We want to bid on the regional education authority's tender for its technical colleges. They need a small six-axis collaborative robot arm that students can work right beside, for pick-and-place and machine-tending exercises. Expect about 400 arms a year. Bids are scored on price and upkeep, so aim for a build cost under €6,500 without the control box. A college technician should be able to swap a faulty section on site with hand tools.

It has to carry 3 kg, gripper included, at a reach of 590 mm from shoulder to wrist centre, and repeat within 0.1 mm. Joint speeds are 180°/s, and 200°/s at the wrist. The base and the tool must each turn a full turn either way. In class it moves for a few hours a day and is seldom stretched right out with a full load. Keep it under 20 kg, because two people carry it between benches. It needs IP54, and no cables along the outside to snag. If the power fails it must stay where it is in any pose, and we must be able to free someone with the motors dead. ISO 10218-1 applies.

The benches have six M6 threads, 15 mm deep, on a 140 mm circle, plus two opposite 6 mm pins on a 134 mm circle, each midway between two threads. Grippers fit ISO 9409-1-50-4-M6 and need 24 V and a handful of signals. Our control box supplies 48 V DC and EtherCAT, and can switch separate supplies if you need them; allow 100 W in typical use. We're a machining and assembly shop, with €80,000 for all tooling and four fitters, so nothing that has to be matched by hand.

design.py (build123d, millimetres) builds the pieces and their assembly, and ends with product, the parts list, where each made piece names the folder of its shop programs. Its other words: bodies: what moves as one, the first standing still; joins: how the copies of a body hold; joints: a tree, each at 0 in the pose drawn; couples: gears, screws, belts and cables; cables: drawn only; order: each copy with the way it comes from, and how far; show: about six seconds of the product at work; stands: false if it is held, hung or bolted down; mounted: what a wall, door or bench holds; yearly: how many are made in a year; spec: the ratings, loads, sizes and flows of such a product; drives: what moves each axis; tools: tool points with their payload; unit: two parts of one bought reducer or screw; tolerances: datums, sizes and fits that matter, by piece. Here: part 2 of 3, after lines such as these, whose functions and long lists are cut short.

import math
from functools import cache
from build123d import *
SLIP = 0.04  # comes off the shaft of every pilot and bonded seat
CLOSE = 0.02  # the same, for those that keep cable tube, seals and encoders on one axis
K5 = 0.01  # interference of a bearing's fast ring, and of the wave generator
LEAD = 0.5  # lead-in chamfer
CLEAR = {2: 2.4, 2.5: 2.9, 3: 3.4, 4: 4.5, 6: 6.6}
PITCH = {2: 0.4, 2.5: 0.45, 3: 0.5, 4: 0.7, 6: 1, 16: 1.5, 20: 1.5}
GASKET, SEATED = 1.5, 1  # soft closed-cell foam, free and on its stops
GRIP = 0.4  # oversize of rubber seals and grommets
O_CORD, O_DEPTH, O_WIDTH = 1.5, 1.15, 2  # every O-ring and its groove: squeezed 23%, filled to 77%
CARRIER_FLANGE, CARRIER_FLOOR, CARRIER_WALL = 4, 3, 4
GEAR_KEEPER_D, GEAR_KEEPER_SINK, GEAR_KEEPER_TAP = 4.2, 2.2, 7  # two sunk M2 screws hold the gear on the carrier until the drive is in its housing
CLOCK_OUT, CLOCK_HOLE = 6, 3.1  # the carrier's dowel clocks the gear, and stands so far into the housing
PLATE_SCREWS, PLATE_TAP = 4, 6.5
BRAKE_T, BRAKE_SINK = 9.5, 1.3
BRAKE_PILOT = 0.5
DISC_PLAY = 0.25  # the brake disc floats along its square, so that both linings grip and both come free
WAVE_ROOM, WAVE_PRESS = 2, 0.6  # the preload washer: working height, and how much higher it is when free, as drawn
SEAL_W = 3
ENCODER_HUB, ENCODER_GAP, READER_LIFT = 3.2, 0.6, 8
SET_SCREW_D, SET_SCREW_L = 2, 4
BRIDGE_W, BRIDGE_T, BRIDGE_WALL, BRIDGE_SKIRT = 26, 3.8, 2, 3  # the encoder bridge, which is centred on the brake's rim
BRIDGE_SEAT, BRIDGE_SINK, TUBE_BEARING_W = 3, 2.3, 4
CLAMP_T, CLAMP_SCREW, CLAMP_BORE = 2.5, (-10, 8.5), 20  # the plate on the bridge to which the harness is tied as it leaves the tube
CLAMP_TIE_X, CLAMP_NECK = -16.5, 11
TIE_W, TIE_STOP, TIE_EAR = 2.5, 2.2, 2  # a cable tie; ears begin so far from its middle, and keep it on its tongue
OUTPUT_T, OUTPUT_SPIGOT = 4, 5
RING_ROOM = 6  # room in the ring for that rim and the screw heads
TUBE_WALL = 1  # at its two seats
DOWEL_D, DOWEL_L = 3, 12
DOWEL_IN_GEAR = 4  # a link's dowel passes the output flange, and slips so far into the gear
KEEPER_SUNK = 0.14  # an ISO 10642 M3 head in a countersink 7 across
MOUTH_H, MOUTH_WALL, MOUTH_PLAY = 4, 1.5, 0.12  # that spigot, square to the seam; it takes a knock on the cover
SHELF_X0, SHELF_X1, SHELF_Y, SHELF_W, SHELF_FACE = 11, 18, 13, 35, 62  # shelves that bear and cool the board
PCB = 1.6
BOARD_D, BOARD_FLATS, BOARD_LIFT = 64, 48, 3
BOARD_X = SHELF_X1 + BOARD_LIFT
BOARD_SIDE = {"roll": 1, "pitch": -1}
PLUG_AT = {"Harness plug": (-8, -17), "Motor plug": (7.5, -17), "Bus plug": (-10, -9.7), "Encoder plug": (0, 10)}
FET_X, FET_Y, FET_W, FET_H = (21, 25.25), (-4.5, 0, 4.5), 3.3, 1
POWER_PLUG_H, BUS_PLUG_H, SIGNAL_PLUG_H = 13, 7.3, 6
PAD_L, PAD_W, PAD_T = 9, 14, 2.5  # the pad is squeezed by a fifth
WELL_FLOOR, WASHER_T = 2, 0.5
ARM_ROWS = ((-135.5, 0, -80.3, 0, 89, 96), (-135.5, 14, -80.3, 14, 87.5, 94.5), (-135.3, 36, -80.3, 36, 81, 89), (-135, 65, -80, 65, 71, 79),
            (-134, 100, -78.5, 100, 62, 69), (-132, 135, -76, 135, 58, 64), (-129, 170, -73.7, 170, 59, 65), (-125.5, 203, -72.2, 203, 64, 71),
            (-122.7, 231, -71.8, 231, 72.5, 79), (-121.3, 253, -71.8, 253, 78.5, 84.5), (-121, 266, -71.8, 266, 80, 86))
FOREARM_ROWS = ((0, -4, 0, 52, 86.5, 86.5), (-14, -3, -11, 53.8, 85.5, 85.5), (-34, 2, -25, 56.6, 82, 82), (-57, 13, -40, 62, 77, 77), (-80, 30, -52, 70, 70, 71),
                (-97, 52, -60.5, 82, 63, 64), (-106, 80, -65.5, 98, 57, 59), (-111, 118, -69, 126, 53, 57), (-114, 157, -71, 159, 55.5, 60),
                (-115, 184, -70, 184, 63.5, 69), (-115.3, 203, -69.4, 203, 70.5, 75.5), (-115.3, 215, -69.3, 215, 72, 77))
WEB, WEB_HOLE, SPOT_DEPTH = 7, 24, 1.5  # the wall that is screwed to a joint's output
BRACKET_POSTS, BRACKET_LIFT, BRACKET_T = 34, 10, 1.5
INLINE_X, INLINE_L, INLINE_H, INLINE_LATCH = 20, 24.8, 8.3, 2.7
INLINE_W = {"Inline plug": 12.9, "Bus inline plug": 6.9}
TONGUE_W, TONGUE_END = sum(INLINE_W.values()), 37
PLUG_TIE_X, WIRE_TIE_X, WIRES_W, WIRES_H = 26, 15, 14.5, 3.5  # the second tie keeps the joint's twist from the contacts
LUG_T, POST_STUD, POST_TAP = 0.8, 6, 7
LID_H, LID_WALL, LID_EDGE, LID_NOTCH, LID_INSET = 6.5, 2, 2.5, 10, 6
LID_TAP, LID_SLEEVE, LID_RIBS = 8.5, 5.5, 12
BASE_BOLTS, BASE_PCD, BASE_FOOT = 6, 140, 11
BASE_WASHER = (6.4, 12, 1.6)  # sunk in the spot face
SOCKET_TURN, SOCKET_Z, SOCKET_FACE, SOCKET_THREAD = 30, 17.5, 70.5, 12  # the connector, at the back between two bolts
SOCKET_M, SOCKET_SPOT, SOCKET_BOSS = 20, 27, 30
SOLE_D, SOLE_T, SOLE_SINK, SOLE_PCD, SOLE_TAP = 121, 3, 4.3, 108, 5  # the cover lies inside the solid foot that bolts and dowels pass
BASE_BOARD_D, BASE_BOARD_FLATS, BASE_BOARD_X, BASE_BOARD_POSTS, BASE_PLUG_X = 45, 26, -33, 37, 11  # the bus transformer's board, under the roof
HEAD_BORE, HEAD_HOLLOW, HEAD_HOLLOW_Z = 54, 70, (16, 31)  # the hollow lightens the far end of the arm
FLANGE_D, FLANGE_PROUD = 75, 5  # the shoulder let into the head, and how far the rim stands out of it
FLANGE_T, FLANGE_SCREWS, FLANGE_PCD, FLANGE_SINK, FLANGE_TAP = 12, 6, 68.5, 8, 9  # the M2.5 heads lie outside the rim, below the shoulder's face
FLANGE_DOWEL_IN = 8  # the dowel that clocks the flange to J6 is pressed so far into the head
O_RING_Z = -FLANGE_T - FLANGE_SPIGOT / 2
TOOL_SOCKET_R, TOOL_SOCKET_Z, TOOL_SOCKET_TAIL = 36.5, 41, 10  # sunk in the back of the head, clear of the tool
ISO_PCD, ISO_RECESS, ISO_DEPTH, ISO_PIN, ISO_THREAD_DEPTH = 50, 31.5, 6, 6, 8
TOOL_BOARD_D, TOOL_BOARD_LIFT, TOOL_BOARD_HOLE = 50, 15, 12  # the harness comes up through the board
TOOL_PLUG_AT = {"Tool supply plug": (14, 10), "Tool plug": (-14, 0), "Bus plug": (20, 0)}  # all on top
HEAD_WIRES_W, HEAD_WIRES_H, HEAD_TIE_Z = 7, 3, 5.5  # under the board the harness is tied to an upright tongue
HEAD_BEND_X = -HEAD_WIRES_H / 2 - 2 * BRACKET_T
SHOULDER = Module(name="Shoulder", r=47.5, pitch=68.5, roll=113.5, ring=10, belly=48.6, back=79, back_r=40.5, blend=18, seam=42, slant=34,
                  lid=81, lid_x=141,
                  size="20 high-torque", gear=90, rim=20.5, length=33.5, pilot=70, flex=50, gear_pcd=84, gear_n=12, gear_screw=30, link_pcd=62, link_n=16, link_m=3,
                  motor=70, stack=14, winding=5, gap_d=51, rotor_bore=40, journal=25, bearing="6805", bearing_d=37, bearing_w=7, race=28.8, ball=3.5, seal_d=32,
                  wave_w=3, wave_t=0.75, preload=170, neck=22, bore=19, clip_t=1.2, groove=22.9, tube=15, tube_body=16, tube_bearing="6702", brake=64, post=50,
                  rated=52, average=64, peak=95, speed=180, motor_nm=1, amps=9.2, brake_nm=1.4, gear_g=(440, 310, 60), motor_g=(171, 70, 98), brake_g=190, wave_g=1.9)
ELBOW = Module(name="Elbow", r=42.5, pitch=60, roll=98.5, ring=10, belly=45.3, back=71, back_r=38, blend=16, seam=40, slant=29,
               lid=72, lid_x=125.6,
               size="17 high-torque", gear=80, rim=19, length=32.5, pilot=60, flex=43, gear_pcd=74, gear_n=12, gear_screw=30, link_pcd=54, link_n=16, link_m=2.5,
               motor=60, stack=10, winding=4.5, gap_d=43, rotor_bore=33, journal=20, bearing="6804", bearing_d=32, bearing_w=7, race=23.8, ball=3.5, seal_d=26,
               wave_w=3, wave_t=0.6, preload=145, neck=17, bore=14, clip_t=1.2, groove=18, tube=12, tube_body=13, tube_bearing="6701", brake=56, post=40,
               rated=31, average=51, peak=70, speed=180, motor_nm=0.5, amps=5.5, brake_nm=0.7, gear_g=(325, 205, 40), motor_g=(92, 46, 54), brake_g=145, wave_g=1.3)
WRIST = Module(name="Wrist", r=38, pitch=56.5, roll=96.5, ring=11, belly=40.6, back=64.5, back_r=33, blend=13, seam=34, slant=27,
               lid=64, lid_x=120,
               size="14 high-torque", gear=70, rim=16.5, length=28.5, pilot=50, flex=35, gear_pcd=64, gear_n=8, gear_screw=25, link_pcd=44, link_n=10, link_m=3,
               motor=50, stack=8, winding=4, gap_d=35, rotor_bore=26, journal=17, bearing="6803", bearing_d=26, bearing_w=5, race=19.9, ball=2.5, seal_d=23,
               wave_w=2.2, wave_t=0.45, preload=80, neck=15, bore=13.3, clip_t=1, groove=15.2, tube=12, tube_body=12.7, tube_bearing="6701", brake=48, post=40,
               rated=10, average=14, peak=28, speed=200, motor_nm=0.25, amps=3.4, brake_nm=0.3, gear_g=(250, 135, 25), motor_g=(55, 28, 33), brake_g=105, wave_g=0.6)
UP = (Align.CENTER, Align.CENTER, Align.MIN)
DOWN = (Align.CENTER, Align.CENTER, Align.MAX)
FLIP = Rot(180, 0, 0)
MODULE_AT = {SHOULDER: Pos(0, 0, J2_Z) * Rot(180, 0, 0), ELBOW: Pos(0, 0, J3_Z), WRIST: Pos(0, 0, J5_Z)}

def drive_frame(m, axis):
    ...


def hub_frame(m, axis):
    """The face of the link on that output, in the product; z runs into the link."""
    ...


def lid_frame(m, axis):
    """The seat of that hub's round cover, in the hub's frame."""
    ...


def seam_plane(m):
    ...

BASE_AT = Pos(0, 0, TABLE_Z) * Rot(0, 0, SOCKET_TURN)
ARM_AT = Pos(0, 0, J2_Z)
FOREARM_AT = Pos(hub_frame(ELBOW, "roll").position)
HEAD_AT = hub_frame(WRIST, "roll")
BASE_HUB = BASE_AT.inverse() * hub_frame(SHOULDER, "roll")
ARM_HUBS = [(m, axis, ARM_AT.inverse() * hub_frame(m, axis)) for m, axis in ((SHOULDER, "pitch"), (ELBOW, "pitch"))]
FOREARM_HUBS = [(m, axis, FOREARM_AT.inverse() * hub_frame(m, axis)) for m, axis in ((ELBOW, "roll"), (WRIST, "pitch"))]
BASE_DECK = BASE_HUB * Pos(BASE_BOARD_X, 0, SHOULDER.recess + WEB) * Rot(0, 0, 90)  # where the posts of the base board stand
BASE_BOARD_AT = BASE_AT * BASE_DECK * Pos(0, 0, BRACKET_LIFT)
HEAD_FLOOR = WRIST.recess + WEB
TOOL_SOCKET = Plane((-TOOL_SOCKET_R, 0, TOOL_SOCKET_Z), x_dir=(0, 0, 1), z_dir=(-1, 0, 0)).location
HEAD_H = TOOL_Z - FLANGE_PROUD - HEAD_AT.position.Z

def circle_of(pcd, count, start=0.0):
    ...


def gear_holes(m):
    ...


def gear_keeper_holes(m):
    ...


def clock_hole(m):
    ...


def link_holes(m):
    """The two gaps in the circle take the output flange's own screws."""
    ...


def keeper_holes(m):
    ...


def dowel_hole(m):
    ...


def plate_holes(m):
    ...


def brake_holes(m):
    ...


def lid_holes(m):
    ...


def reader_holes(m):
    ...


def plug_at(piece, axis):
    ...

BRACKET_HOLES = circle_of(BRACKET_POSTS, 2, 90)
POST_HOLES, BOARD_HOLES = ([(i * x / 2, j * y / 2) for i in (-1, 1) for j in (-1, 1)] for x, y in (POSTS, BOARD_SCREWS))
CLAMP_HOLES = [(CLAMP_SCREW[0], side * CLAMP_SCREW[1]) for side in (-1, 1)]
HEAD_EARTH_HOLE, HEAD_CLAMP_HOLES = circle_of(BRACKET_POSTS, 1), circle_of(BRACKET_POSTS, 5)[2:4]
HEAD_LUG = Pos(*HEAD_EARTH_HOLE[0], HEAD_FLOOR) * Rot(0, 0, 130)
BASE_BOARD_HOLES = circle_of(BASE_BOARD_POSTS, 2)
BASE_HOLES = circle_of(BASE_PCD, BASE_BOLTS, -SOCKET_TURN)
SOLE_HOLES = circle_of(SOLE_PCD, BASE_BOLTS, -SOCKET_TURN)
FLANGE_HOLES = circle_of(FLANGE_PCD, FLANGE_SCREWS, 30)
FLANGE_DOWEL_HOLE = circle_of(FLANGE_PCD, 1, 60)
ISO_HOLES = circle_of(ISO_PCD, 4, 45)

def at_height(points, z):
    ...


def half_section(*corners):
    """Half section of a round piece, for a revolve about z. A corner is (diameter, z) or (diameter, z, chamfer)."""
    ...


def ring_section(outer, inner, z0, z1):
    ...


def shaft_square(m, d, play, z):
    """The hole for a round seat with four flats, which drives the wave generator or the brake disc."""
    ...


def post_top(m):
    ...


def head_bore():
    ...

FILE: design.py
def make_brake(m):
    """Friction plate, armature and coil body; a notch in the rim lets the motor lead by."""
    top, bore, room, pilot, rim = m.plate_back, m.journal + 1.5, m.brake - 12, m.bearing_d - CLOSE, m.brake - CLOSE
    with BuildPart() as brake:
        revolve(half_section((bore, top + BRAKE_PILOT), (pilot, top + BRAKE_PILOT), (pilot, top), (rim, top), (rim, m.brake_back, LEAD), (bore, m.brake_back),
                             (bore, top - 3.3), (room, top - 3.3), (room, top - 1.2), (bore, top - 1.2)), Axis.Z)
        with Locations(*at_height(brake_holes(m), m.brake_back)):
            Hole(CLEAR[2.5] / 2)
            Hole(2.4, BRAKE_SINK)
        with Locations(*at_height(reader_holes(m), m.brake_back)):
            Hole(1.25, 5.5)
        with BuildSketch(Plane.XY.offset(m.brake_back)):
            with Locations((-m.lead_r - 5, 0)):
                SlotCenterToCenter(10, 4.5)
        extrude(amount=BRAKE_T, mode=Mode.SUBTRACT)
    return brake.part


def make_brake_disc(m):
    with BuildPart() as disc:
        with Locations((0, 0, m.plate_back - 3.2)):
            Cylinder(m.brake / 2 - 6.5, 1.9, align=UP)
        extrude(shaft_square(m, m.journal + DISC_PLAY, DISC_PLAY, m.plate_back - 4), 4, mode=Mode.SUBTRACT)
    return disc.part


def set_screw_seats(m):
    """Where the set screws of the motor's and the output's encoder ring bear; z runs outward."""
    return [Plane.YZ.offset(d / 2).location * Pos(0, stop - ENCODER_HUB / 2) for d, stop in ((m.neck - CLOSE, m.ring_stop), (m.tube - K5, m.tube_stop))]


def make_motor_encoder(m):
    """A hole in its rim lets the key through to the other ring's set screw."""
    face = m.reader + ENCODER_GAP
    with BuildPart() as ring:
        revolve(half_section((m.neck, m.ring_stop, 0.3), (m.encoder, m.ring_stop), (m.encoder, face), (m.encoder - 8, face), (m.encoder - 8, m.shaft_end), (m.neck, m.shaft_end)), Axis.Z)
        for seat, d in zip(set_screw_seats(m), (SET_SCREW_D, SET_SCREW_D + 0.2)):
            with Locations(seat * Pos(0, 0, -1)):
                Cylinder(d / 2, m.encoder / 2, align=UP, mode=Mode.SUBTRACT)
    return ring.part


def make_output_encoder(m):
    with BuildPart() as ring:
        revolve(ring_section(m.encoder - 9, m.tube, m.reader + ENCODER_GAP, m.tube_stop), Axis.Z)
        with Locations(set_screw_seats(m)[1] * Pos(0, 0, -1)):
            Cylinder(SET_SCREW_D / 2, m.encoder / 2, align=UP, mode=Mode.SUBTRACT)
    return ring.part


def make_encoder_reader(m):
    """Its bore fits over the tube's bearing; the flat clears the other drive."""
    with BuildPart() as reader:
        with BuildSketch(Plane.XY.offset(m.reader)):
            Circle(m.encoder / 2 + 1.5)
            with Locations(*reader_holes(m)):
                Circle(3)
            with Locations((BRIDGE_W / 2, 0)):
                Rectangle(m.encoder, m.encoder, align=(Align.MIN, Align.CENTER), mode=Mode.SUBTRACT)
            Circle((m.tube_bearing_d + SLIP) / 2, mode=Mode.SUBTRACT)
        extrude(amount=-PCB)
        with Locations(*at_height(reader_holes(m), m.reader)):
            Cylinder(2.4, READER_LIFT, align=UP)
            Hole(CLEAR[2.5] / 2)
    return reader.part


def shaft_bearing(m):
    """Bore, inner ring's rim, outside, width and ball."""
    return m.journal, m.race, m.bearing_d, m.bearing_w, m.ball


def tube_bearing(m):
    return m.tube, m.tube + 2, m.tube_bearing_d, TUBE_BEARING_W, 1.6


def ball_track(pitch, width, ball):
    """The section of the ring that the balls sweep."""
    with BuildSketch(Plane.XZ) as section:
        with Locations((pitch / 2, width / 2)):
            Circle(ball / 2)
    return section.sketch


def make_bearing_inner(bore, race, outer, width, ball):
    with BuildPart() as ring:
        revolve(half_section((bore, 0, 0.3), (race, 0), (race, width), (bore, width, 0.3)), Axis.Z)
        revolve(ball_track((bore + outer) / 2, width, ball + 2 * SLIP), Axis.Z, mode=Mode.SUBTRACT)
    return ring.part


def make_bearing_outer(bore, race, outer, width, ball):
    with BuildPart() as ring:
        revolve(half_section((race + 0.5, 0), (outer, 0, 0.3), (outer, width, 0.3), (race + 0.5, width)), Axis.Z)
        revolve(ball_track((bore + outer) / 2, width, ball), Axis.Z)
    return ring.part


def make_lip_seal(shaft, outer):
    case, lip = outer + GRIP, shaft - GRIP
    with BuildPart() as seal:
        revolve(half_section((case, 0), (case, SEAL_W, 0.3), (shaft + 1.2, SEAL_W), (lip, 1), (lip, 0.4), (shaft + 1.2, 0.4), (shaft + 2.4, 2), (outer - 2, 2), (outer - 2, 0)), Axis.Z)
    return seal.part


def make_wave_washer(m):
    outer, rise = m.bearing_d - 0.6, (WAVE_ROOM + WAVE_PRESS - m.wave_t) / 2
    with BuildLine() as rims:
        for d in (outer, outer - 2 * m.wave_w):
            Spline(*((x, y, rise * (1 - math.cos(k * math.pi / 4))) for k, (x, y) in enumerate(circle_of(d, 24))), periodic=True)
    with BuildPart() as washer:
        add(Solid.extrude(Face.make_surface_from_curves(*rims.edges()), (0, 0, m.wave_t)))
    return washer.part


def make_circlip(m):
    with BuildPart() as clip:
        with BuildSketch():
            with Locations((-0.5, 0)):
                Circle(m.groove / 2 + 1.9)
            with Locations((m.groove / 2 + 1.5, 0)):
                RectangleRounded(4.5, 8.5, 1.5)
                Rectangle(8, 1.2, mode=Mode.SUBTRACT)
                with GridLocations(1, 4.8, 1, 2):
                    Circle(0.85, mode=Mode.SUBTRACT)
            Circle(m.groove / 2, mode=Mode.SUBTRACT)
        extrude(amount=m.clip_t)
    return clip.part


def make_cable_guard(m):
    bore = m.tube - 2 * TUBE_WALL
    with BuildPart() as guard:
        revolve(half_section((bore - 1, -4), (bore + GRIP, -4, 0.3), (bore + GRIP, 0), (m.tube + 1, 0), (m.tube + 1, 1), (bore - 1, 1, 0.6)), Axis.Z)
    return guard.part


def make_power_plug(columns):
    """A two-row Nano-Fit socket with its keyed plug in it; the latch is on the -y side."""
    length = 2.5 * columns + 1
    with BuildPart() as plug:
        Box(length, 6, 0.65 * POWER_PLUG_H, align=UP)
        Box(length - 0.5, 5.5, POWER_PLUG_H, align=UP)
        with Locations((0, -4, 0)):
            Box(5.2, 3.6, POWER_PLUG_H - 1, align=UP)
    return plug.part


def make_signal_plug(poles):
    """A JST SH socket with its keyed plug in it."""
    with BuildPart() as plug:
        Box(poles + 2, 3, 0.7 * SIGNAL_PLUG_H, align=UP)
        Box(poles + 1, 2.8, SIGNAL_PLUG_H, align=UP)
    return plug.part


def make_bus_plug():
    """A four-pole JST GH socket with its plug latched in it."""
    with BuildPart() as plug:
        Box(8.25, 4.25, 4.2, align=UP)
        Box(6.25, 4.15, BUS_PLUG_H, align=UP)
    return plug.part


def make_block(length, width, height):
    with BuildPart() as block:
        Box(length, width, height, align=UP)
    return block.part


def make_inline_plug(width):
    """Both housings, mated; the latch is on the half that belongs to the link."""
    with BuildPart() as plug:
        Box(INLINE_L, width, INLINE_H, align=(Align.MIN, Align.CENTER, Align.MIN))
        with Locations((INLINE_L, 0, INLINE_H)):
            Box(13, 3.4, INLINE_LATCH, align=(Align.MAX, Align.CENTER, Align.MIN))
    return plug.part


def make_cable_tie(span, high):
    with BuildPart() as tie:
        with Locations((0, 0, high / 2)):
            Box(TIE_W, span + 2, high + 2)
            Box(TIE_W, span, high, mode=Mode.SUBTRACT)
        with Locations((0, span / 2 + 2, high - 1)):
            Box(4, 3, 4)
    return tie.part


def make_earth_lug():
    with BuildPart() as lug:
        with BuildSketch():
            Circle(3)
            Rectangle(8, 3, align=(Align.MIN, Align.CENTER))
            Circle(1.6, mode=Mode.SUBTRACT)
        extrude(amount=LUG_T)
        with Locations((6.5, 0, 1.6)):
            Cylinder(1.4, 4, rotation=(0, 90, 0))
    return lug.part


def make_base_connector():
    """An M23 hybrid: five power and four signal pins, and the bus in a screened insert of its own."""
    with BuildPart() as connector:
        revolve(half_section((0, -SOCKET_THREAD), (SOCKET_M, -SOCKET_THREAD, 0.8), (SOCKET_M, 0), (26, 0), (26, 4, LEAD), (23, 4), (23, 20, LEAD), (20, 20), (20, 9), (0, 9)), Axis.Z)
        for points, d in ((circle_of(14, 9, 10)[:5], 2), (circle_of(16, 8, 202.5)[:4], 1)):
            with Locations(*at_height(points, 9)):
                Cylinder(d / 2, 8, align=UP)
        with Locations((0, -3, 9)):
            Cylinder(3.5, 9, align=UP)
            Cylinder(3, 9, align=UP, mode=Mode.SUBTRACT)
            with PolarLocations(1.5, 4, 45):
                Cylinder(0.4, 7, align=UP)
    return connector.part


def make_tool_socket():
    tail = -TOOL_SOCKET_TAIL
    with BuildPart() as socket:
        revolve(half_section((0, tail), (16, tail, 0.8), (16, 0), (20, 0), (20, 4, 0.4), (12, 4), (12, -5), (8.4, -5), (8.4, 3.5), (0, 3.5)), Axis.Z)
        with Locations(*at_height(circle_of(6.3, 9) + circle_of(2.4, 3), 3.5)):
            Hole(0.4, 6)
    return socket.part


@cache
def make_cap_screw(d, length):
    head, key = {2: (3.8, 1.5), 2.5: (4.5, 2), 3: (5.5, 2.5), 4: (7, 3), 6: (10, 5)}[d]
    with BuildPart() as screw:
        revolve(half_section((0, -length), (d, -length, 0.12 * d), (d, 0), (head, 0), (head, d, 0.1 * d), (0, d)), Axis.Z)
        with BuildSketch(Plane.XY.offset(d)):
            RegularPolygon(key / 2, 6, major_radius=False)
        extrude(amount=-0.55 * d, mode=Mode.SUBTRACT)
    return screw.part


def make_keeper_screw():
    with BuildPart() as screw:
        revolve(half_section((0, -8), (3, -8, 0.3), (3, -1.86), (6.72, 0), (0, 0)), Axis.Z)
        with BuildSketch():
            RegularPolygon(1, 6, major_radius=False)
        extrude(amount=-1.3, mode=Mode.SUBTRACT)
    return screw.part


def make_set_screw():
    with BuildPart() as screw:
        revolve(half_section((0, -SET_SCREW_L), (SET_SCREW_D, -SET_SCREW_L, 0.24), (SET_SCREW_D, 0), (0, 0)), Axis.Z)
        with BuildSketch():
            RegularPolygon(0.45, 6, major_radius=False)
        extrude(amount=-1.2, mode=Mode.SUBTRACT)
    return screw.part


@cache
def make_standoff(length):
    with BuildPart() as standoff:
        with BuildSketch():
            RegularPolygon(2.75, 6, major_radius=False)
        extrude(amount=length)
        Cylinder(1.5, POST_STUD, align=DOWN)
        with Locations((0, 0, length)):
            Hole(1.5, 7.5)
    return standoff.part


def make_sleeve(bore, outer, length):
    with BuildPart() as sleeve:
        revolve(ring_section(outer, bore, 0, length), Axis.Z)
    return sleeve.part


def make_o_ring(bore):
    with BuildPart() as ring:
        Torus((bore + O_CORD) / 2, O_CORD / 2)
    return ring.part

def make_dowel():
    with BuildPart() as dowel:
        Cylinder(DOWEL_D / 2, DOWEL_L, align=UP)
        chamfer(dowel.edges().filter_by(GeomType.CIRCLE), 0.3)
    return dowel.part


# ---- Pieces: what each is made of, or what is bought
PAINT, PLASTIC, BRIGHT = "#c4c4c4 paint", "#c4c4c4 plastic", "polished steel"
BRASS = 0.0085  # grams a cubic millimetre
PIECES = {}


def tapped(d, points, z0, z1, frame=Location(), male=False):
    return [{"male": male, "d": d, "pitch": PITCH[d], "from": list((frame * Pos(x, y, z0)).position), "to": list((frame * Pos(x, y, z1)).position)} for x, y in points]


def made(name, material, finish, threads=()):
    PIECES[name] = {"folder": name.lower().replace(" ", "_"), "material": material, "finish": finish, **({"threads": threads} if threads else {})}


def bought(name, sold_as, material, finish, grams, threads=()):
    PIECES[name] = {"bought": sold_as, "material": material, "finish": finish, "grams": grams, **({"threads": threads} if threads else {})}


def post_threads(m, frame=Location()):
    return tapped(3, BRACKET_HOLES, m.recess + WEB, m.recess, frame)


def link_threads(hubs):
    return [t for m, axis, hub in hubs for t in post_threads(m, hub) + tapped(4, lid_holes(m), 0, -LID_TAP, hub * lid_frame(m, axis))]


def list_module_pieces(m):
    n = m.name
    gear = f"strain wave reducer, hat type {m.size}, 100 to 1, {m.rated} N m rated, {m.average} average, with crossed roller bearing"
    motor = f"frameless torque motor {m.motor} x {m.stack}, bore {m.rotor_bore}, {m.motor_nm} N m, 48 V {m.amps} A, with thermistor"
    brake = f"slim spring-applied brake {m.brake_nm} N m, 48 V 6 W, {m.brake} x {BRAKE_T}"
    encoder = f"dual ring encoder kit with set-screw hubs, bores {m.neck} and {m.tube}, 17 bit and absolute 18 bit, 3.3 V"
    seats = [t for axis in ("pitch", "roll") for t in tapped(3, gear_holes(m), -CARRIER_FLANGE, -CARRIER_FLANGE - m.gear_tap, drive_frame(m, axis))]
    shelves = [t for d, points in ((3, POST_HOLES), (2.5, BOARD_HOLES)) for t in tapped(d, points, SHELF_X1, SHELF_X0, Plane.YZ.location)]
    made(f"{n} housing", "aluminium A356", PAINT, seats + shelves)
    made(f"{n} rear cover", "PC-ABS", PLASTIC)
    made(f"{n} rear gasket", "foam", "black rubber")
    made(f"{n} link cover", "PC-ABS", PLASTIC)
    made(f"{n} link gasket", "foam", "black rubber")
    made(f"{n} joint ring", "stainless steel 304", BRIGHT)
    made(f"{n} stator carrier", "aluminium 6061-T6", "aluminium", tapped(2, plate_holes(m), m.carrier_end, m.carrier_end + PLATE_TAP))
    made(f"{n} brake plate", "aluminium 6061-T6", "aluminium", tapped(2.5, brake_holes(m), m.plate_back, m.plate_top))
    made(f"{n} motor shaft", "alloy steel 42CrMo4", "steel")
    made(f"{n} encoder bridge", "aluminium 6061-T6", "aluminium", tapped(2.5, CLAMP_HOLES, m.bridge_back, m.bridge_floor))
    made(f"{n} output flange", "aluminium 6061-T6", "aluminium")
    made(f"{n} cable tube", "stainless steel 304", "stainless steel")
    bought(f"{n} gear flexspline", gear, "alloy steel", "grey steel", m.gear_g[0], tapped(2, gear_keeper_holes(m), 0, GEAR_KEEPER_TAP))
    bought(f"{n} gear output", gear, "bearing steel", "bright steel", m.gear_g[1],
           tapped(m.link_m, link_holes(m), m.length, m.length - 7) + tapped(3, keeper_holes(m), m.length, m.length - 7))
    bought(f"{n} wave generator", gear, "alloy steel", "bright steel", m.gear_g[2])
    bought(f"{n} stator", motor, "laminated silicon steel", "steel", m.motor_g[0])
    bought(f"{n} windings", motor, "copper, potted", "copper", m.motor_g[1])
    bought(f"{n} rotor", motor, "steel ring with neodymium magnets", "nickel", m.motor_g[2])
    bought(f"{n} brake", brake, "mild steel S235", "zinc steel", m.brake_g, tapped(2.5, reader_holes(m), m.brake_back, m.brake_back + 5.5))
    bought(f"{n} brake disc", brake, "steel with linings", "black linings", 10)
    bought(f"{n} motor encoder ring", encoder, "aluminium with a magnet track", "black anodised aluminium", 12, tapped(SET_SCREW_D, [(0, 0)], (m.encoder - m.neck) / 2, 0, set_screw_seats(m)[0]))
    bought(f"{n} output encoder ring", encoder, "aluminium with a magnet track", "black anodised aluminium", 5, tapped(SET_SCREW_D, [(0, 0)], (m.encoder - 9 - m.tube) / 2, 0, set_screw_seats(m)[1]))
    bought(f"{n} encoder reader", encoder, "FR4", "green plastic", 6)
    bought(f"{n} output seal", f"slim rotary shaft seal {m.pilot} x {m.pilot + 8} x {SEAL_W}, nbr", "rubber NBR", "black rubber", 4)
    bought(f"{n} shaft seal", f"slim rotary shaft seal {m.journal} x {m.seal_d} x {SEAL_W}, nbr", "rubber NBR", "black rubber", 1.2)
    bought(f"{n} tip seal", f"slim rotary shaft seal {m.neck} x {m.neck + 6} x {SEAL_W}, nbr", "rubber NBR", "black rubber", 1)
    bought(f"{n} wave washer", f"bearing preload wave washer for a bore of {m.bearing_d}, {m.wave_t} thick, {WAVE_ROOM + WAVE_PRESS:g} free, {m.preload} N at a height of {WAVE_ROOM}",
           "spring steel", "blackened steel", m.wave_g)
    for ring, grams in (("inner", 1.2), ("outer", 2.2)):
        bought(f"{n} tube bearing {ring} ring", f"thin ball bearing {m.tube_bearing}-2RS, {m.tube} x {m.tube_bearing_d} x {TUBE_BEARING_W}", "bearing steel", "steel", grams)
    bought(f"{n} circlip", f"shaft circlip DIN 471 {m.clip} x {m.clip_t}, groove {m.groove} x {m.clip_t + 0.1:g}", "spring steel", "blackened steel", 1)
    bought(f"{n} cable guard", f"slit rubber grommet bush for a bore of {m.tube - 2 * TUBE_WALL}", "rubber NBR", "black rubber", 0.3)
    PIECES[f"{n} circlip"]["flexible"] = PIECES[f"{n} wave washer"]["flexible"] = True
    PIECES[f"{n} bearing inner ring"] = PIECES[f"{n} bearing outer ring"] = {"bought": f"BEARING {m.bearing}"}
    PIECES[f"{n} carrier O-ring"], PIECES[f"{n} output O-ring"] = ({"bought": f"ORING {bore:g}x{O_CORD}", "material": "rubber NBR"} for bore in (m.face_ring, m.spigot_ring))


# All A356 castings are solution treated and aged to T6 before they are machined; their plans leave that step out
made("Base", "aluminium A356", PAINT, post_threads(SHOULDER, BASE_HUB) + tapped(3, BASE_BOARD_HOLES, 0, -POST_TAP, BASE_DECK)
     + tapped(SOCKET_M, [(0, SOCKET_Z)], SOCKET_FACE, SOCKET_FACE - SOCKET_THREAD, Plane.YZ.location) + tapped(3, SOLE_HOLES, SOLE_SINK, SOLE_SINK + SOLE_TAP))
made("Upper arm", "aluminium A356", PAINT, link_threads(ARM_HUBS))
made("Forearm", "aluminium A356", PAINT, link_threads(FOREARM_HUBS))
made("Tool head", "aluminium 6061-T6", PAINT, post_threads(WRIST) + tapped(2.5, FLANGE_HOLES, head_bore()[1][1], head_bore()[1][1] - FLANGE_TAP)
     + tapped(16, [(0, 0)], 0, HEAD_BORE / 2 - TOOL_SOCKET_R, TOOL_SOCKET) + tapped(3, HEAD_EARTH_HOLE + HEAD_CLAMP_HOLES, HEAD_FLOOR, WRIST.recess))
made("Tool flange", "aluminium 7075-T6", "nickel", tapped(6, ISO_HOLES, 0, -ISO_THREAD_DEPTH))
made("Base cover", "galvanised steel DX51D", "zinc steel")
made("Base gasket", "foam", "black rubber")
made("Plug bracket", "galvanised steel DX51D", "zinc steel")
made("Harness clamp", "aluminium 5052-H32", "aluminium")
made("Head clamp", "galvanised steel DX51D", "zinc steel")
made("Base board", "FR4", "green")
made("Drive board", "FR4", "green")
made("Tool board", "FR4", "green")
for module in MODULE_AT:
    list_module_pieces(module)
bought("Harness plug", "latched board socket and plug, Nano-Fit 2 x 4 poles, 8 A a pole, AWG 20 to 26", "PA6", "black plastic", 2)
bought("Motor plug", "latched board socket and plug, 2 x 5 poles, 2.5 pitch, 8 A a pole, two poles a phase", "PA6", "white plastic", 2.5)
bought("Bus plug", "latched board socket and plug, JST GH, 4 poles, AWG 26 to 30", "PA6", "white plastic", 0.4)
bought("Tool supply plug", "latched board socket and plug, Nano-Fit 2 x 2 poles, 8 A a pole, AWG 20 to 26", "PA6", "black plastic", 1.2)
bought("Encoder plug", "keyed board socket and plug, JST SH, 6 poles", "PA6", "white plastic", 0.3)
bought("Tool plug", "keyed board socket and plug, JST SH, 12 poles", "PA6", "white plastic", 0.5)
bought("Bridge transistor", "power MOSFET CSD19537Q3, 100 V, 13 milliohm", "epoxy", "black plastic", 0.03)
bought("Thermal pad", f"soft self-adhesive thermal gap pad {PAD_L} x {PAD_W} x {PAD_T}, 5 W/m K", "silicone", "blue rubber", 0.9)
bought("Inline plug", "latched wire-to-wire plug pair, Micro-Fit 3.0, 2 x 4 poles, 8.5 A a pole, AWG 20 to 24", "PA6", "black plastic", 3.5)
bought("Bus inline plug", "latched wire-to-wire plug pair, Micro-Fit 3.0, 2 x 2 poles, gold contacts, AWG 26 to 30", "PA6", "black plastic", 2)
bought("Cable tie", "cable tie 2.5 wide", "PA6", "white plastic", 0.2)
for piece in ("Wire tie", "Harness tie", "Head tie"):
    bought(piece, "short cable tie 2.5 wide", "PA6", "white plastic", 0.2)
bought("Earth lug", "crimp ring terminal M3, bare", "copper", "tin", 0.4)
bought("Base connector", "circular hybrid panel connector M23, 4 power poles and earth 30 A, 4 signal poles, screened 4-pole data insert, IP67", "brass", "nickel", 60,
       tapped(SOCKET_M, [(0, 0)], 0, -SOCKET_THREAD, male=True))
bought("Tool socket", "screw-in panel socket M12 A with flying leads, 12 poles, 30 V 1.5 A, IP67", "brass", "nickel", 22, tapped(16, [(0, 0)], 0, -TOOL_SOCKET_TAIL, male=True))
SLEEVES = {"Board spacer": (2.7, 5, BOARD_LIFT), "Cover sleeve": (4.3, LID_SLEEVE, SEATED + LID_WALL), "Gasket stop": (3.2, 6, SEATED)}
for piece, (hole, across, long) in SLEEVES.items():
    bought(piece, f"spacer sleeve {hole} x {across} x {long}, brass", "brass", "brass", round(BRASS * math.pi / 4 * (across ** 2 - hole ** 2) * long, 2))
bought("Sealing washer", f"nylon sealing washer 3 x 5.5 x {WASHER_T}", "PA6", "white plastic", 0.01)
PIECES["Flange O-ring"] = {"bought": f"ORING {HEAD_BORE - 2 * O_CORD:g}x{O_CORD}"}
STANDOFFS = {"Bracket post": BRACKET_LIFT, "Tool board post": TOOL_BOARD_LIFT, "Short cover post": WRIST.post, "Long cover post": SHOULDER.post}
for piece, long in STANDOFFS.items():
    bought(piece, f"brass board pillar M3, {long} long, stud {POST_STUD}", "brass", "brass", round(0.22 * long, 1),
           tapped(3, [(0, 0)], 0, -POST_STUD, male=True) + tapped(3, [(0, 0)], long, long - 7.5))
SCREWS = {"Plate screw": (2, 8), "Brake screw": (2.5, 12), "Bridge screw": (2.5, 16), "Elbow link screw": (2.5, 16), "Link screw": (3, 16), "Post screw": (3, 8),
          "Wrist gear screw": (3, WRIST.gear_screw), "Gear screw": (3, ELBOW.gear_screw), "Cover screw": (4, 10), "Base bolt": (6, 25),
          "Board screw": (2.5, 10), "Clamp screw": (2.5, 6), "Head screw": (3, 6)}
for piece, (thread, long) in SCREWS.items():
    PIECES[piece] = {"bought": f"ISO4762 M{thread}x{long}", "finish": "zinc steel"}
PIECES["Base washer"] = {"bought": "ISO7089 M6", "finish": "zinc steel"}
PIECES["Keeper screw"] = {"bought": "ISO10642 M3x8"}
PIECES["Set screw"] = {"bought": f"ISO4026 M{SET_SCREW_D}x{SET_SCREW_L}"}
PIECES["Dowel"] = {"bought": f"ISO2338 {DOWEL_D}x{DOWEL_L}"}


# ---- Where each copy sits, what carries it, and the order of assembly
# Joint: module, its axis there, the body of the housing, the body of the output
JOINTS = {"J1": (SHOULDER, "roll", "shoulder", "base"), "J2": (SHOULDER, "pitch", "shoulder", "upper arm"),
          "J3": (ELBOW, "pitch", "elbow", "upper arm"), "J4": (ELBOW, "roll", "elbow", "forearm"),
          "J5": (WRIST, "pitch", "wrist", "forearm"), "J6": (WRIST, "roll", "wrist", "tool head")}
CHAIN = ["base", "shoulder", "upper arm", "elbow", "forearm", "wrist", "tool head"]
PLACES, BODIES, JOINS = {}, {body: [] for body in CHAIN}, []


def fit(piece, body, *places, join=None):
    """Sets copies of a piece on a body and gives their names."""
    first = len(PLACES.setdefault(piece, []))
    PLACES[piece] += places
    names = [f"{piece}-{first + k + 1}" for k in range(len(places))]
    BODIES.setdefault(body, []).extend(names)
    if join:
        JOINS.extend([name, join[1][0], join[0]] for name in names)
    return names


def pattern(frame, points, z, turn=Location()):
    return [frame * place * turn for place in at_height(points, z)]


def point(frame, *xyz):
    return [round(v, 4) for v in (frame * Pos(*xyz)).position]


def way(frame, *xyz):
    return [round(v, 6) for v in (frame * Pos(*xyz)).position - frame.position]


def put(names, frame, side=1, travel=60):
    return {"put": names, "from": way(frame, 0, 0, side), "travel": travel}


def tied(names):
    return {"put": names, "in_place": "tied"}


def group(name, first, *steps):
    return {"group": name, "steps": [{"put": first}, *steps]}


def cartridge(joint):
    """One drive, built up on its stator carrier."""
    m, axis, case, output = JOINTS[joint]
    f, n, rotor = MODULE_AT[m] * drive_frame(m, axis), m.name, f"{joint} rotor"
    carrier, shaft, flange = fit(f"{n} stator carrier", case, f), fit(f"{n} motor shaft", rotor, f), fit(f"{n} output flange", output, f)
    plate, tube = fit(f"{n} brake plate", case, f), fit(f"{n} cable tube", output, f, join=("press", flange))
    front, rear, tail = f * Pos(0, 0, -CARRIER_FLOOR), f * Pos(0, 0, m.rear_bearing), f * Pos(0, 0, m.bridge_floor - BRIDGE_SEAT)
    bridge, (on_shaft, on_tube) = fit(f"{n} encoder bridge", case, f), (f * seat * Pos(0, 0, SET_SCREW_L) for seat in set_screw_seats(m))
    back = f * Pos(0, 0, m.bridge_back) * FLIP
    clamp = fit("Harness clamp", case, back)
    return group(
        f"{joint} drive", carrier,
        put(fit("Dowel", case, *pattern(f, clock_hole(m), -CARRIER_FLANGE - CLOCK_OUT), join=("press", carrier)), f),
        put(fit(f"{n} shaft seal", case, f * Pos(0, 0, m.seal_z + SEAL_W) * FLIP, join=("press", carrier)), f, -1),
        put(fit(f"{n} stator", case, f, join=("glue", carrier)) + fit(f"{n} windings", case, f), f, -1),
        group(f"{joint} shaft", shaft, put(fit(f"{n} rotor", rotor, f, join=("glue", shaft)), f, -1),
              # The front bearing (C3) goes against its shoulder in the warmed carrier, with retaining compound; the rear one slides in the plate, pushed by the wave washer.
              # The washer pushes harder than the wave generator thrusts toward the motor at the joint's peak torque, so the shaft stays on that shoulder.
              put(fit(f"{n} bearing outer ring", case, front, join=("press", carrier)) + fit(f"{n} bearing inner ring", rotor, front, join=("press", shaft)), f),
              put(fit(f"{n} bearing outer ring", case, rear) + fit(f"{n} bearing inner ring", rotor, rear, join=("press", shaft)), f, -1)),
        put([f"@{joint} shaft"], f, -1, travel=70),
        put(plate, f, -1),
        put(fit("Plate screw", case, *pattern(f, plate_holes(m), m.plate_back, FLIP)), f, -1),
        put(fit(f"{n} wave washer", case, f * Pos(0, 0, m.plate_back + BRAKE_PILOT)), f, -1),
        put(fit(f"{n} brake", case, f) + fit(f"{n} brake disc", rotor, f), f, -1),
        put(fit("Brake screw", case, *pattern(f, brake_holes(m), m.brake_back + BRAKE_SINK, FLIP)), f, -1),
        put(fit(f"{n} carrier O-ring", case, f * Pos(0, 0, -O_DEPTH / 2)), f),
        # The square's ground corners centre the wave generator, and its flats drive it; weak retaining compound fills their play.
        put(fit(f"{n} gear flexspline", case, f) + fit(f"{n} gear output", output, f) + fit(f"{n} wave generator", rotor, f, join=("press", shaft)), f),
        put(fit("Plate screw", case, *pattern(f, gear_keeper_holes(m), GEAR_KEEPER_SINK - CARRIER_FLANGE, FLIP)), f, -1),
        put(fit(f"{n} circlip", rotor, f * Pos(0, 0, m.cam_1), join=("snap", shaft)), f),
        group(f"{joint} output", flange, put(fit(f"{n} tip seal", output, f * Pos(0, 0, m.flange_low), join=("press", flange)), f, -1), put(tube, f, -1),
              put(fit(f"{n} output O-ring", output, f * Pos(0, 0, m.spigot_ring_z)), f, -1)),
        put([f"@{joint} output"], f, travel=100),
        put(fit("Keeper screw", output, *pattern(f, keeper_holes(m), m.length + OUTPUT_T - KEEPER_SUNK)), f),
        # Each encoder ring stops on a shoulder, which sets its air gap. With their set screws undone, brake and gear come off.
        put(fit(f"{n} motor encoder ring", rotor, f), f, -1), put(fit("Set screw", rotor, on_shaft), on_shaft),
        put(fit(f"{n} output encoder ring", output, f), f, -1), put(fit("Set screw", output, on_tube), on_tube),
        put(fit(f"{n} encoder reader", case, f), f, -1),
        group(f"{joint} bridge", bridge,
              put(fit(f"{n} tube bearing outer ring", case, tail, join=("press", bridge)) + fit(f"{n} tube bearing inner ring", output, tail), f)),
        put([f"@{joint} bridge"], f, -1),
        put(fit("Bridge screw", case, *pattern(f, reader_holes(m), m.bridge_back + BRIDGE_SINK, FLIP)), f, -1),
        put(fit(f"{n} cable guard", output, f * Pos(0, 0, m.tube_end) * FLIP, join=("press", tube)), f, -1),
        put(fit(f"{n} cable guard", output, f * Pos(0, 0, m.length + OUTPUT_T), join=("press", tube)), f),
        # The harness is threaded and tied on the bench, and goes into the housing with its drive.
        put(clamp, back), put(fit("Clamp screw", case, *pattern(back, CLAMP_HOLES, CLAMP_T)), back), tied(fit("Harness tie", case, back * Pos(CLAMP_TIE_X, 0), join=("tie", clamp))))


def drive_part(joint, part):
    return f"{JOINTS[joint][0].name} {part}-{list(JOINTS).index(joint) % 2 + 1}"


def dual_module(*joints):
    """Housing, two drives with their rings, the board and the rear cover."""
    m, _, body, _ = JOINTS[joints[0]]
    n, back, seam = m.name, MODULE_AT[m] * Plane.YZ.location, MODULE_AT[m] * seam_plane(m).location
    board, steps, sockets, chips, pads = fit("Drive board", body, back * Pos(0, 0, BOARD_X)), [], [], [], []
    for joint in joints:
        axis = JOINTS[joint][1]
        f = MODULE_AT[m] * drive_frame(m, axis)
        # The ring is bedded on the gear's rim and the housing's end in weak retaining compound, which seals it and lets go when warmed.
        ring = fit(f"{n} joint ring", body, f * Pos(0, 0, m.sunk), join=("glue", [drive_part(joint, "gear flexspline")]))
        steps += [cartridge(joint), put([f"@{joint} drive"], f, travel=90),
                  put(fit("Wrist gear screw" if m is WRIST else "Gear screw", body, *pattern(f, gear_holes(m), m.rim)), f),
                  group(f"{joint} ring", ring, put(fit(f"{n} output seal", body, f * Pos(0, 0, m.sunk + RING_ROOM), join=("press", ring)), f, -1)),
                  put([f"@{joint} ring"], f)]
        half = back * Pos(0, 0, BOARD_X) * Rot(0, 0, 90 - 90 * BOARD_SIDE[axis])
        # Only the sockets are soldered, and the plugs latch in them; each pair is one piece here
        for piece, spot in PLUG_AT.items():
            sockets += fit(piece, body, half * Pos(*spot, PCB), join=("solder", board))
        chips += fit("Bridge transistor", body, *(half * Pos(x, y, -FET_H) for y in FET_Y for x in FET_X), join=("solder", board))
        pads += fit("Thermal pad", body, half * Pos(sum(FET_X) / 2, 0, -FET_H - PAD_T), join=("glue", chips[-3:]))
    return group(
        f"{body} module", fit(f"{n} housing", body, MODULE_AT[m]), *steps,
        put(fit("Board spacer", body, *pattern(back, BOARD_HOLES, SHELF_X1)), back, travel=80),
        group(f"{body} board", board, put(sockets, back), put(chips, back, -1), put(pads, back, -1)),
        {"put": [f"@{body} board"], "path": [way(back, 0, 0, 6), way(seam, 0, 0, 80)]},
        put(fit("Board screw", body, *pattern(back, BOARD_HOLES, BOARD_X + PCB)), back),
        put(fit("Long cover post" if m is SHOULDER else "Short cover post", body, *pattern(back, POST_HOLES, SHELF_X1)), back),
        # Gasket and cover go onto the spigot square to the seam, so nothing is dragged.
        *({"put": fit(f"{n} rear {piece}", body, place), "path": [way(seam, 0, 0, MOUTH_H + 1), way(back, 0, 0, 80)]} for piece, place in (("gasket", seam), ("cover", MODULE_AT[m]))),
        put(fit("Sealing washer", body, *pattern(back, POST_HOLES, post_top(m) + WELL_FLOOR)), back),
        put(fit("Post screw", body, *pattern(back, POST_HOLES, post_top(m) + WELL_FLOOR + WASHER_T)), back))


def link_dowel(piece, joint):
    """Pressed into the bare link, over an anvil in its opening. It slips into the gear, so no press force crosses the rollers."""
    m, axis, _, body = JOINTS[joint]
    hub = hub_frame(m, axis)
    return put(fit("Dowel", body, *pattern(hub, dowel_hole(m), m.recess - OUTPUT_T - DOWEL_IN_GEAR), join=("press", [f"{piece}-1"])), hub, -1)


def pinned_link(piece, place, *joints):
    body = JOINTS[joints[0]][3]
    return group(f"pinned {body}", fit(piece, body, place), *(link_dowel(piece, joint) for joint in joints))


def pinned_head():
    """The dowels of J6 and of the tool flange both go in on the bench."""
    f, body, low = HEAD_AT, "tool head", HEAD_H + FLANGE_PROUD - FLANGE_T - FLANGE_DOWEL_IN
    head = fit("Tool head", body, f)
    return group("pinned tool head", head, link_dowel("Tool head", "J6"), put(fit("Dowel", body, *pattern(f, FLANGE_DOWEL_HOLE, low), join=("press", head)), f))


def link_screws(joint):
    m, axis, _, body = JOINTS[joint]
    hub = hub_frame(m, axis)
    return put(fit("Elbow link screw" if m is ELBOW else "Link screw", body, *pattern(hub, link_holes(m), m.recess + WEB)), hub, travel=80)


def bracket_frame(joint):
    """The top of the plug bracket in that joint's hub; x points along the link."""
    m, axis = JOINTS[joint][:2]
    return hub_frame(m, axis) * Pos(0, 0, m.recess + WEB + BRACKET_LIFT + BRACKET_T) * Rot(0, 0, 180 * (axis == "pitch"))


def side_of(frame):
    """1 if the frame's y is the product's, -1 if it is turned round."""
    return round(way(frame, 0, 1, 0)[1])


def lug_frames(joint):
    """The earth lug of the joint's harness points at the cable tube; the base has a second one, for its connector."""
    f = bracket_frame(joint)
    near, far = BRACKET_HOLES[::side_of(f)]
    return [f * Pos(*near) * Rot(0, 0, -90 * side_of(f)), f * Pos(*far) * Rot(0, 0, -90 * side_of(f))][:1 + (joint == "J1")]


def wire_hub(joint):
    """The plugs and their wires, tied to the bracket, and the earth lugs."""
    f, body, lugs = bracket_frame(joint), JOINTS[joint][3], lug_frames(joint)
    bracket = fit("Plug bracket", body, f * Pos(0, 0, -BRACKET_T))
    ties = [fit(piece, body, f * Pos(x, 0, -BRACKET_T), join=("tie", bracket)) for piece, x in (("Cable tie", PLUG_TIE_X), ("Wire tie", WIRE_TIE_X))]
    plugs = [fit(piece, body, f * Pos(INLINE_X, k * side_of(f) * (TONGUE_W - width) / 2)) for (piece, width), k in zip(INLINE_W.items(), (1, -1))]
    JOINS.extend([*ties[0], *plug, "tie"] for plug in plugs)
    screws = [lug * Pos(0, 0, LUG_T) for lug in lugs] + pattern(f, BRACKET_HOLES[::side_of(f)][len(lugs):], 0)
    return [put(fit("Bracket post", body, *pattern(f, BRACKET_HOLES, -BRACKET_T - BRACKET_LIFT)), f),
            {"put": bracket, "path": [way(f, -12, 0, 0), way(f, 0, 0, 60)]},
            put(fit("Earth lug", body, *lugs), f), put(fit("Post screw", body, *screws), f),
            *({"put": plug, "path": [way(f, -17, 0, 0), way(f, 0, 0, 3.5), way(f, -8, 0, 0), way(f, 0, 0, 60)]} for plug in plugs), *map(tied, ties)]


def close_hub(joint):
    """The screws of the round cover clamp two sleeves, which set the squeeze of its gasket."""
    m, axis, _, body = JOINTS[joint]
    seat = hub_frame(m, axis) * lid_frame(m, axis)
    return [*wire_hub(joint),
            put(fit(f"{m.name} link gasket", body, seat), seat, travel=20),
            put(fit(f"{m.name} link cover", body, seat * Pos(0, 0, SEATED)), seat, travel=20),
            put(fit("Cover sleeve", body, *pattern(seat, lid_holes(m), 0)), seat, travel=20),
            put(fit("Cover screw", body, *pattern(seat, lid_holes(m), SEATED + LID_WALL)), seat, travel=20)]


def close_base():
    f, deck = BASE_AT * Pos(0, 0, SOLE_SINK), BASE_BOARD_AT
    board = fit("Base board", "base", deck)
    sockets = fit("Bus plug", "base", *(deck * Pos(side * BASE_PLUG_X, 0, PCB) * Rot(0, 0, 90) for side in (-1, 1)), join=("solder", board))
    return [*wire_hub("J1"),
            put(fit("Bracket post", "base", *pattern(deck, BASE_BOARD_HOLES, -BRACKET_LIFT)), deck),
            group("base board", board, put(sockets, deck)), {"put": ["@base board"], "path": [way(deck, 0, -5, 0), way(deck, 0, 0, 60)]},
            put(fit("Post screw", "base", *pattern(deck, BASE_BOARD_HOLES, PCB)), deck),
            put(fit("Base gasket", "base", f * Pos(0, 0, -GASKET)), f, -1),
            put(fit("Gasket stop", "base", *pattern(f, SOLE_HOLES, -SEATED)), f, -1),
            put(fit("Base cover", "base", f * Pos(0, 0, -SEATED - SOLE_T)), f, -1),
            put(fit("Keeper screw", "base", *pattern(f, SOLE_HOLES, KEEPER_SUNK - SEATED - SOLE_T, FLIP)), f, -1)]


def close_tool_head():
    f, body, floor = HEAD_AT, "tool head", HEAD_FLOOR
    deck, face = f * Pos(0, 0, floor + TOOL_BOARD_LIFT), f * Pos(0, 0, HEAD_H + FLANGE_PROUD)
    board, clamp = fit("Tool board", body, deck), fit("Head clamp", body, f * Pos(0, 0, floor))
    return [put(clamp, f), put(fit("Earth lug", body, f * HEAD_LUG), f),
            put(fit("Head screw", body, *pattern(f, HEAD_CLAMP_HOLES, floor + BRACKET_T), f * HEAD_LUG * Pos(0, 0, LUG_T)), f),
            tied(fit("Head tie", body, f * Pos(HEAD_BEND_X + BRACKET_T, 0, floor + HEAD_TIE_Z) * Rot(0, 90, 180), join=("tie", clamp))),
            put(fit("Tool board post", body, *pattern(f, BRACKET_HOLES, floor)), f),
            group("tool board", board, *(put(fit(piece, body, deck * Pos(*spot, PCB) * Rot(0, 0, 90), join=("solder", board)), f) for piece, spot in TOOL_PLUG_AT.items())),
            put(["@tool board"], f),
            put(fit("Post screw", body, *pattern(deck, BRACKET_HOLES, PCB)), f),
            put(fit("Tool socket", body, f * TOOL_SOCKET), f * TOOL_SOCKET),
            group("tool flange", fit("Tool flange", body, face), put(fit("Flange O-ring", body, face * Pos(0, 0, O_RING_Z)), f, -1)),
            put(["@tool flange"], f),
            put(fit("Brake screw", body, *pattern(face, FLANGE_HOLES, -FLANGE_SINK)), f)]


SOCKET_AT = BASE_AT * Plane.YZ.offset(SOCKET_FACE).location * Pos(0, SOCKET_Z)
WASHERS = fit("Base washer", "base", *pattern(BASE_AT, BASE_HOLES, BASE_FOOT))
BOLTS = fit("Base bolt", "base", *pattern(BASE_AT, BASE_HOLES, BASE_FOOT + BASE_WASHER[2]))

# The base bolts take 9 N m on washers of 300 HV: 8 kN each, 100 MPa on the casting. J2's peak torque adds 0.45 kN to the worst one.
# Screws are 12.9 and locked: medium compound in metal, a dry patch at the plastic covers. Link and flange screws take 1.8 N m (M2.5: 1 N m),
# gear screws 1.4 N m, cover posts 0.6 N m, the rear covers' 0.2 N m. The pilot of each link is sealed with flange sealant.
# The base lies in a fixture until it is closed, and each cable is laid and plugged before its cover goes on; the steps list neither
ORDER = [{"put": fit("Base", "base", BASE_AT)}, link_dowel("Base", "J1"), put(fit("Base connector", "base", SOCKET_AT), SOCKET_AT),
         dual_module("J1", "J2"), put(["@shoulder module"], hub_frame(SHOULDER, "roll"), -1), link_screws("J1"), *close_base(),
         pinned_link("Upper arm", ARM_AT, "J2", "J3"), put(["@pinned upper arm"], hub_frame(SHOULDER, "pitch")), link_screws("J2"),
         dual_module("J3", "J4"), put(["@elbow module"], hub_frame(ELBOW, "pitch"), -1), link_screws("J3"), *close_hub("J2"), *close_hub("J3"),
         pinned_link("Forearm", FOREARM_AT, "J4", "J5"), put(["@pinned forearm"], hub_frame(ELBOW, "roll")), link_screws("J4"), *close_hub("J4"),
         dual_module("J5", "J6"), put(["@wrist module"], hub_frame(WRIST, "pitch"), -1), link_screws("J5"), *close_hub("J5"),
         pinned_head(), put(["@pinned tool head"], HEAD_AT), link_screws("J6"), *close_tool_head(),
         *({"put": [name], "path": [[0, 0, 45], way(BASE_AT, x, y, 0)]} for name, (x, y) in zip(WASHERS + BOLTS, 2 * BASE_HOLES))]


# ---- Cables. Each is given by the corners of its way, and bent round them.
POWER, CONTROL, BUS = (3.5, "red rubber"), (2.5, "blue rubber"), (3, "green rubber")
MOTOR_LEAD, BRAKE_LEAD, SIGNAL_LEAD, EARTH_LEAD = (3.5, "orange rubber"), (1.5, "black rubber"), (2, "grey rubber"), (1.5, "yellow rubber")
LAY = {POWER: (0.6, 1.6), CONTROL: (-1.9, -0.2), BUS: (0.6, -1.8), EARTH_LEAD: (2.8, 2.4)}  # bunched in a tube: along the drive's x and the product's y
CLAMPED = {POWER: 2, CONTROL: -1, BUS: -3.75, EARTH_LEAD: 4.5}  # side by side under the tie on a drive's clamp
TOOL_LAY = {BUS: 2, CONTROL: -0.75, EARTH_LEAD: -2.75}  # J6 has no POWER, and its leads lie side by side from tie to tie
ABREAST = {POWER: 6.4, CONTROL: 0.4, BUS: -6.4}  # at the inline plugs and along the links
BUS_PORT = {"in": plug_at("Bus plug", "roll"), "out": plug_at("Bus plug", "pitch")}  # the slave's ports 0 and 1
PAST_TIE = {"roll": -22, "pitch": -29.5}
BASE_TURN = {POWER: (20, 23), CONTROL: (11, 18), BUS: (-18, 22)}  # across and over the bracket
# Where each cable turns in behind a drive board; their loops cross it one over another
LEAD_TURN = {"roll": {POWER: (65, -8, 37), CONTROL: (47, -6, 30), BUS: (42, -6, 24), EARTH_LEAD: (49, -4, 13),
                      MOTOR_LEAD: (48, 9, 19), BRAKE_LEAD: (42, 15, 23), SIGNAL_LEAD: (50, -10, 25)},
             "pitch": {POWER: (54, 0, -28), CONTROL: (46, -3, -19), BUS: (40, 17, -36), EARTH_LEAD: (44, 0, -23),
                       MOTOR_LEAD: (52, -13, -26), BRAKE_LEAD: (45, -16, -26), SIGNAL_LEAD: (41, 9, -26)}}
BEND = 3.3  # radius, in diameters


def bent(kind, body, frame, *corners):
    corners = [Vector(c) for c in corners]
    legs = [(b - a).normalized() for a, b in zip(corners, corners[1:])]
    stops = [(corners[0], legs[0])]
    for corner, before, after in zip(corners[1:], legs, legs[1:]):
        reach = BEND * kind[0] * math.tan(math.radians(before.get_angle(after) / 2))
        stops += [(corner - before * reach, before), (corner + after * reach, after)]
    stops.append((corners[-1], legs[-1]))
    kept = [stop for stop, following in zip(stops, stops[1:]) if (following[0] - stop[0]).dot(stop[1]) > 0.8] + stops[-1:]
    return [[body, point(frame, *place), way(frame, *heading)] for place, heading in kept]


def cable(kind, *runs):
    return {"d": kind[0], "finish": kind[1], "through": [stop for run in runs for stop in run]}


def lay(joint, kind):
    return (0, TOOL_LAY[kind]) if joint == "J6" else LAY[kind]


def head_end(kind):
    """From the tool board's socket, or from the head's earth lug, over a loop and down past the tie into the cable tube."""
    y = TOOL_LAY[kind] * side_of(HEAD_AT)
    if kind is EARTH_LEAD:
        run = [point(HEAD_LUG, *place) for place in ((8.5, 0, 1.6), (14, 0, 1.6), (14, 0, 12))]
    else:
        piece, high = ("Bus plug", BUS_PLUG_H) if kind is BUS else ("Tool supply plug", POWER_PLUG_H)
        run = [(*TOOL_PLUG_AT[piece], HEAD_FLOOR + TOOL_BOARD_LIFT + PCB + high + up) for up in (0, 11)]
    return bent(kind, "tool head", HEAD_AT, *run, (0, y, run[-1][2]), (0, y, WRIST.recess - 6))


def link_end(joint, kind):
    """From the link's plug or lug into the cable tube."""
    m, axis, _, output = JOINTS[joint]
    hub, f = hub_frame(m, axis), bracket_frame(joint)
    x, y = LAY[kind][0], LAY[kind][1] * side_of(hub)
    start = point(lug_frames(joint)[0], 8.5, 0, 1.6) if kind is EARTH_LEAD else point(f, INLINE_X, ABREAST[kind] * side_of(f), WIRES_H / 2)
    return bent(kind, output, Location(), start, point(hub, x, y, point(hub.inverse(), *start)[2]), point(hub, x, y, m.recess - 6))


def joint_harness(joint, kind):
    """Through the cable tube, where it twists, under the tie on the drive's clamp, past the edge of the module's board, and in a loop to its socket."""
    m, axis, case, output = JOINTS[joint]
    f, side, (x, y) = drive_frame(m, axis), side_of(hub_frame(m, axis)), lay(joint, kind)
    spread = 0 if joint == "J6" else (CLAMPED[kind] - y) / (CLAMP_TIE_X - x)
    level, past = m.bridge_back - CLAMP_T - WIRES_H / 2, PAST_TIE[axis]
    corners = [point(f, x, y * side, m.tube_end + 12), point(f, x, y * side, level), point(f, past, (y + spread * (past - x)) * side, level)]
    if kind is BUS:  # the joint nearer the base brings the bus in, whichever axis it is
        (u, v), high = BUS_PORT["in" if CHAIN.index(output) < CHAIN.index(case) else "out"], BUS_PLUG_H
    else:
        (u, v), high = plug_at("Harness plug", axis), POWER_PLUG_H
        u += {POWER: 2.5, CONTROL: -1.2, EARTH_LEAD: -3.8}[kind] * BOARD_SIDE[axis]
    turn = LEAD_TURN[axis][kind]
    corners += [turn, (turn[0], u, v), (BOARD_X + PCB + high, u, v)]
    return cable(kind, head_end(kind) if joint == "J6" else link_end(joint, kind), bent(kind, case, MODULE_AT[m], *corners))


def plug_tail(joint, kind):
    """The first stretch of a link's own cable, from its plug on the bracket."""
    f = bracket_frame(joint)
    return [point(f, INLINE_X + INLINE_L + out, ABREAST[kind] * side_of(f), INLINE_H / 2) for out in (0, 11.6)]


def base_socket(side):
    """The way down from a socket of the base board: 1 is the connector's side of the transformer."""
    return [point(BASE_BOARD_AT, side * BASE_PLUG_X, 0, PCB + BUS_PLUG_H + out) for out in (0, 17)]


def connector_pins(kind):
    across, up = {POWER: (2.5, 5), CONTROL: (-2.5, 6), BUS: (0, -3), EARTH_LEAD: (-6.5, 2)}[kind]
    return [point(SOCKET_AT, across, up, -SOCKET_THREAD - out) for out in (14, 0)]


def base_harness(kind):
    """From the plug or the lug on the base's bracket, turning back under it, to the connector; the bus goes to the base board."""
    if kind is EARTH_LEAD:
        run = [point(lug_frames("J1")[1], *place) for place in ((8.5, 0, 1.6), (15, 0, 1.6), (15, 0, 14))]
    else:
        run = [*plug_tail("J1", kind), point(bracket_frame("J1"), INLINE_X + INLINE_L + 11.6, *BASE_TURN[kind])]
    return cable(kind, bent(kind, "base", Location(), *run, *(base_socket(-1)[::-1] if kind is BUS else connector_pins(kind))))


def link_harness(first, second, rows, frame, kind):
    """From plug to plug along the middle of a link."""
    middle = [point(frame, (xo + xi) / 2, ABREAST[kind], (zo + zi) / 2) for xo, zo, xi, zi, _, _ in rows[4:-4]]
    return cable(kind, bent(kind, JOINTS[first][3], Location(), *plug_tail(first, kind), *middle, *reversed(plug_tail(second, kind))))


def drive_leads(joint):
    """Motor with its thermistor, brake and encoder reader to their plugs."""
    m, axis, case, _ = JOINTS[joint]
    leads = []
    for kind, source, clear, piece, pole, high in ((MOTOR_LEAD, (-m.lead_r, 0, m.plate_top + 2), (1, 38), "Motor plug", 2.5, POWER_PLUG_H),
                                                   (BRAKE_LEAD, (-m.lead_r, -8, m.brake_back), (1, 38), "Motor plug", -2.5, POWER_PLUG_H),
                                                   (SIGNAL_LEAD, (-15, 10, m.bridge_floor), (10, 26), "Encoder plug", 0, SIGNAL_PLUG_H)):
        (x, y, z), turn, (u, v) = point(drive_frame(m, axis), *source), LEAD_TURN[axis][kind], plug_at(piece, axis)
        u += pole * BOARD_SIDE[axis]
        corners = [(x, y, clear[1])] if axis == "roll" else [(clear[0], y, z), (16, *turn[1:])]
        leads.append(cable(kind, bent(kind, case, MODULE_AT[m], (x, y, z), *corners, turn, (turn[0], u, v), (BOARD_X + PCB + high, u, v))))
    return leads


def tool_lead():
    x, low = TOOL_PLUG_AT["Tool plug"][0], WRIST.recess + WEB + TOOL_BOARD_LIFT + PCB + SIGNAL_PLUG_H
    return cable(SIGNAL_LEAD, bent(SIGNAL_LEAD, "tool head", HEAD_AT, (x, 0, low), (x, 0, low + 7), (TOOL_SOCKET_TAIL - TOOL_SOCKET_R, 0, low + 7)))


# Rails: the control box feeds three from its 48 V supply, by the base connector: drive rail, 0 V and earth on power poles, the other two rails on
#   signal poles, and the two EtherCAT pairs in the screened insert, whose screen ends on the casting.
#   Drive, 48 V, fused 16 A, behind two contactors: the six bridges only. The box's chopper, on the arm's side of the contactors, holds it
#     under 51 V; each drive board has 240 uF and a suppressor, and its bridges stand 100 V.
#   Safe, 48 V, 1 A, behind the safety relay: brake coils and gate drivers only. The box lowers it to 28 V once the brakes are lifted (2 W a coil).
#   Control, 48 V, 1 A, never switched: 12 V and 3.3 V on each board for logic, bus and encoders, and the tool's own 24 V, fused 0.5 A.
# POWER (drive rail and 0 V, two AWG 20 wires and two poles of every plug each), CONTROL (safe rail, control rail, 0 V; AWG 24) and BUS (AWG 28) run:
#   base connector, J1, shoulder board, J2, upper arm, J3, elbow board, J4, forearm, J5, wrist board; the control rail and BUS go on through J6 to the tool board.
# BUS first passes the base board's transformer (1500 V), chokes and suppressors. It enters each drive board at port 0, from J1, J3 or J5, and leaves by port 1.
# Earth carries no load current: an EARTH_LEAD (AWG 20) runs from the connector to the base, and through each joint from the lug of the link or the tool head
#   to the harness plug, whose board passes it by two plated holes and their brass spacers to the housing.
# Each motor (9.2, 5.5 and 3.4 A; 12, 10.2 and 5 A at the joint's peak) and its thermistor: a MOTOR_LEAD from its bridge, by two poles (16 A) a phase.
# Each brake (48 V, 0.13 A): a BRAKE_LEAD from the safe rail and a 1.6 A low-side switch, on the same plug. Each encoder reader: a SIGNAL_LEAD to an SPI port.
# The stop button on the pendant opens the contactors and the safety relay: the gates lose their supply, the coils empty into their clamps and the brakes close,
#   whatever the software does, and no motor can feed that rail. Encoders, bus and gripper stay live. To free a person, the pendant's hold-to-run release
#   closes the relay alone, and lifts one brake at a time with the drive rail dead.
# No plug passes a cable tube: the wires are threaded with their crimped contacts only, 2.5 across, which are then clicked into the housings outside it.
#   Each joint's harness is tied at both ends of its tube, with 2 mm of slack between the ties, so that its twist reaches no contact.
# The leads are loose PTFE wires; each bundle is one round cable here, and the slack is left out
CABLES = [*(base_harness(kind) for kind in LAY), cable(BUS, bent(BUS, "base", Location(), *base_socket(1), *connector_pins(BUS))),
          *(joint_harness(joint, kind) for joint in JOINTS for kind in LAY if (joint, kind) != ("J6", POWER)),
          *(link_harness("J2", "J3", ARM_ROWS, ARM_AT, kind) for kind in ABREAST),
          *(link_harness("J4", "J5", FOREARM_ROWS, FOREARM_AT, kind) for kind in ABREAST),
          *(lead for joint in JOINTS for lead in drive_leads(joint)), tool_lead()]
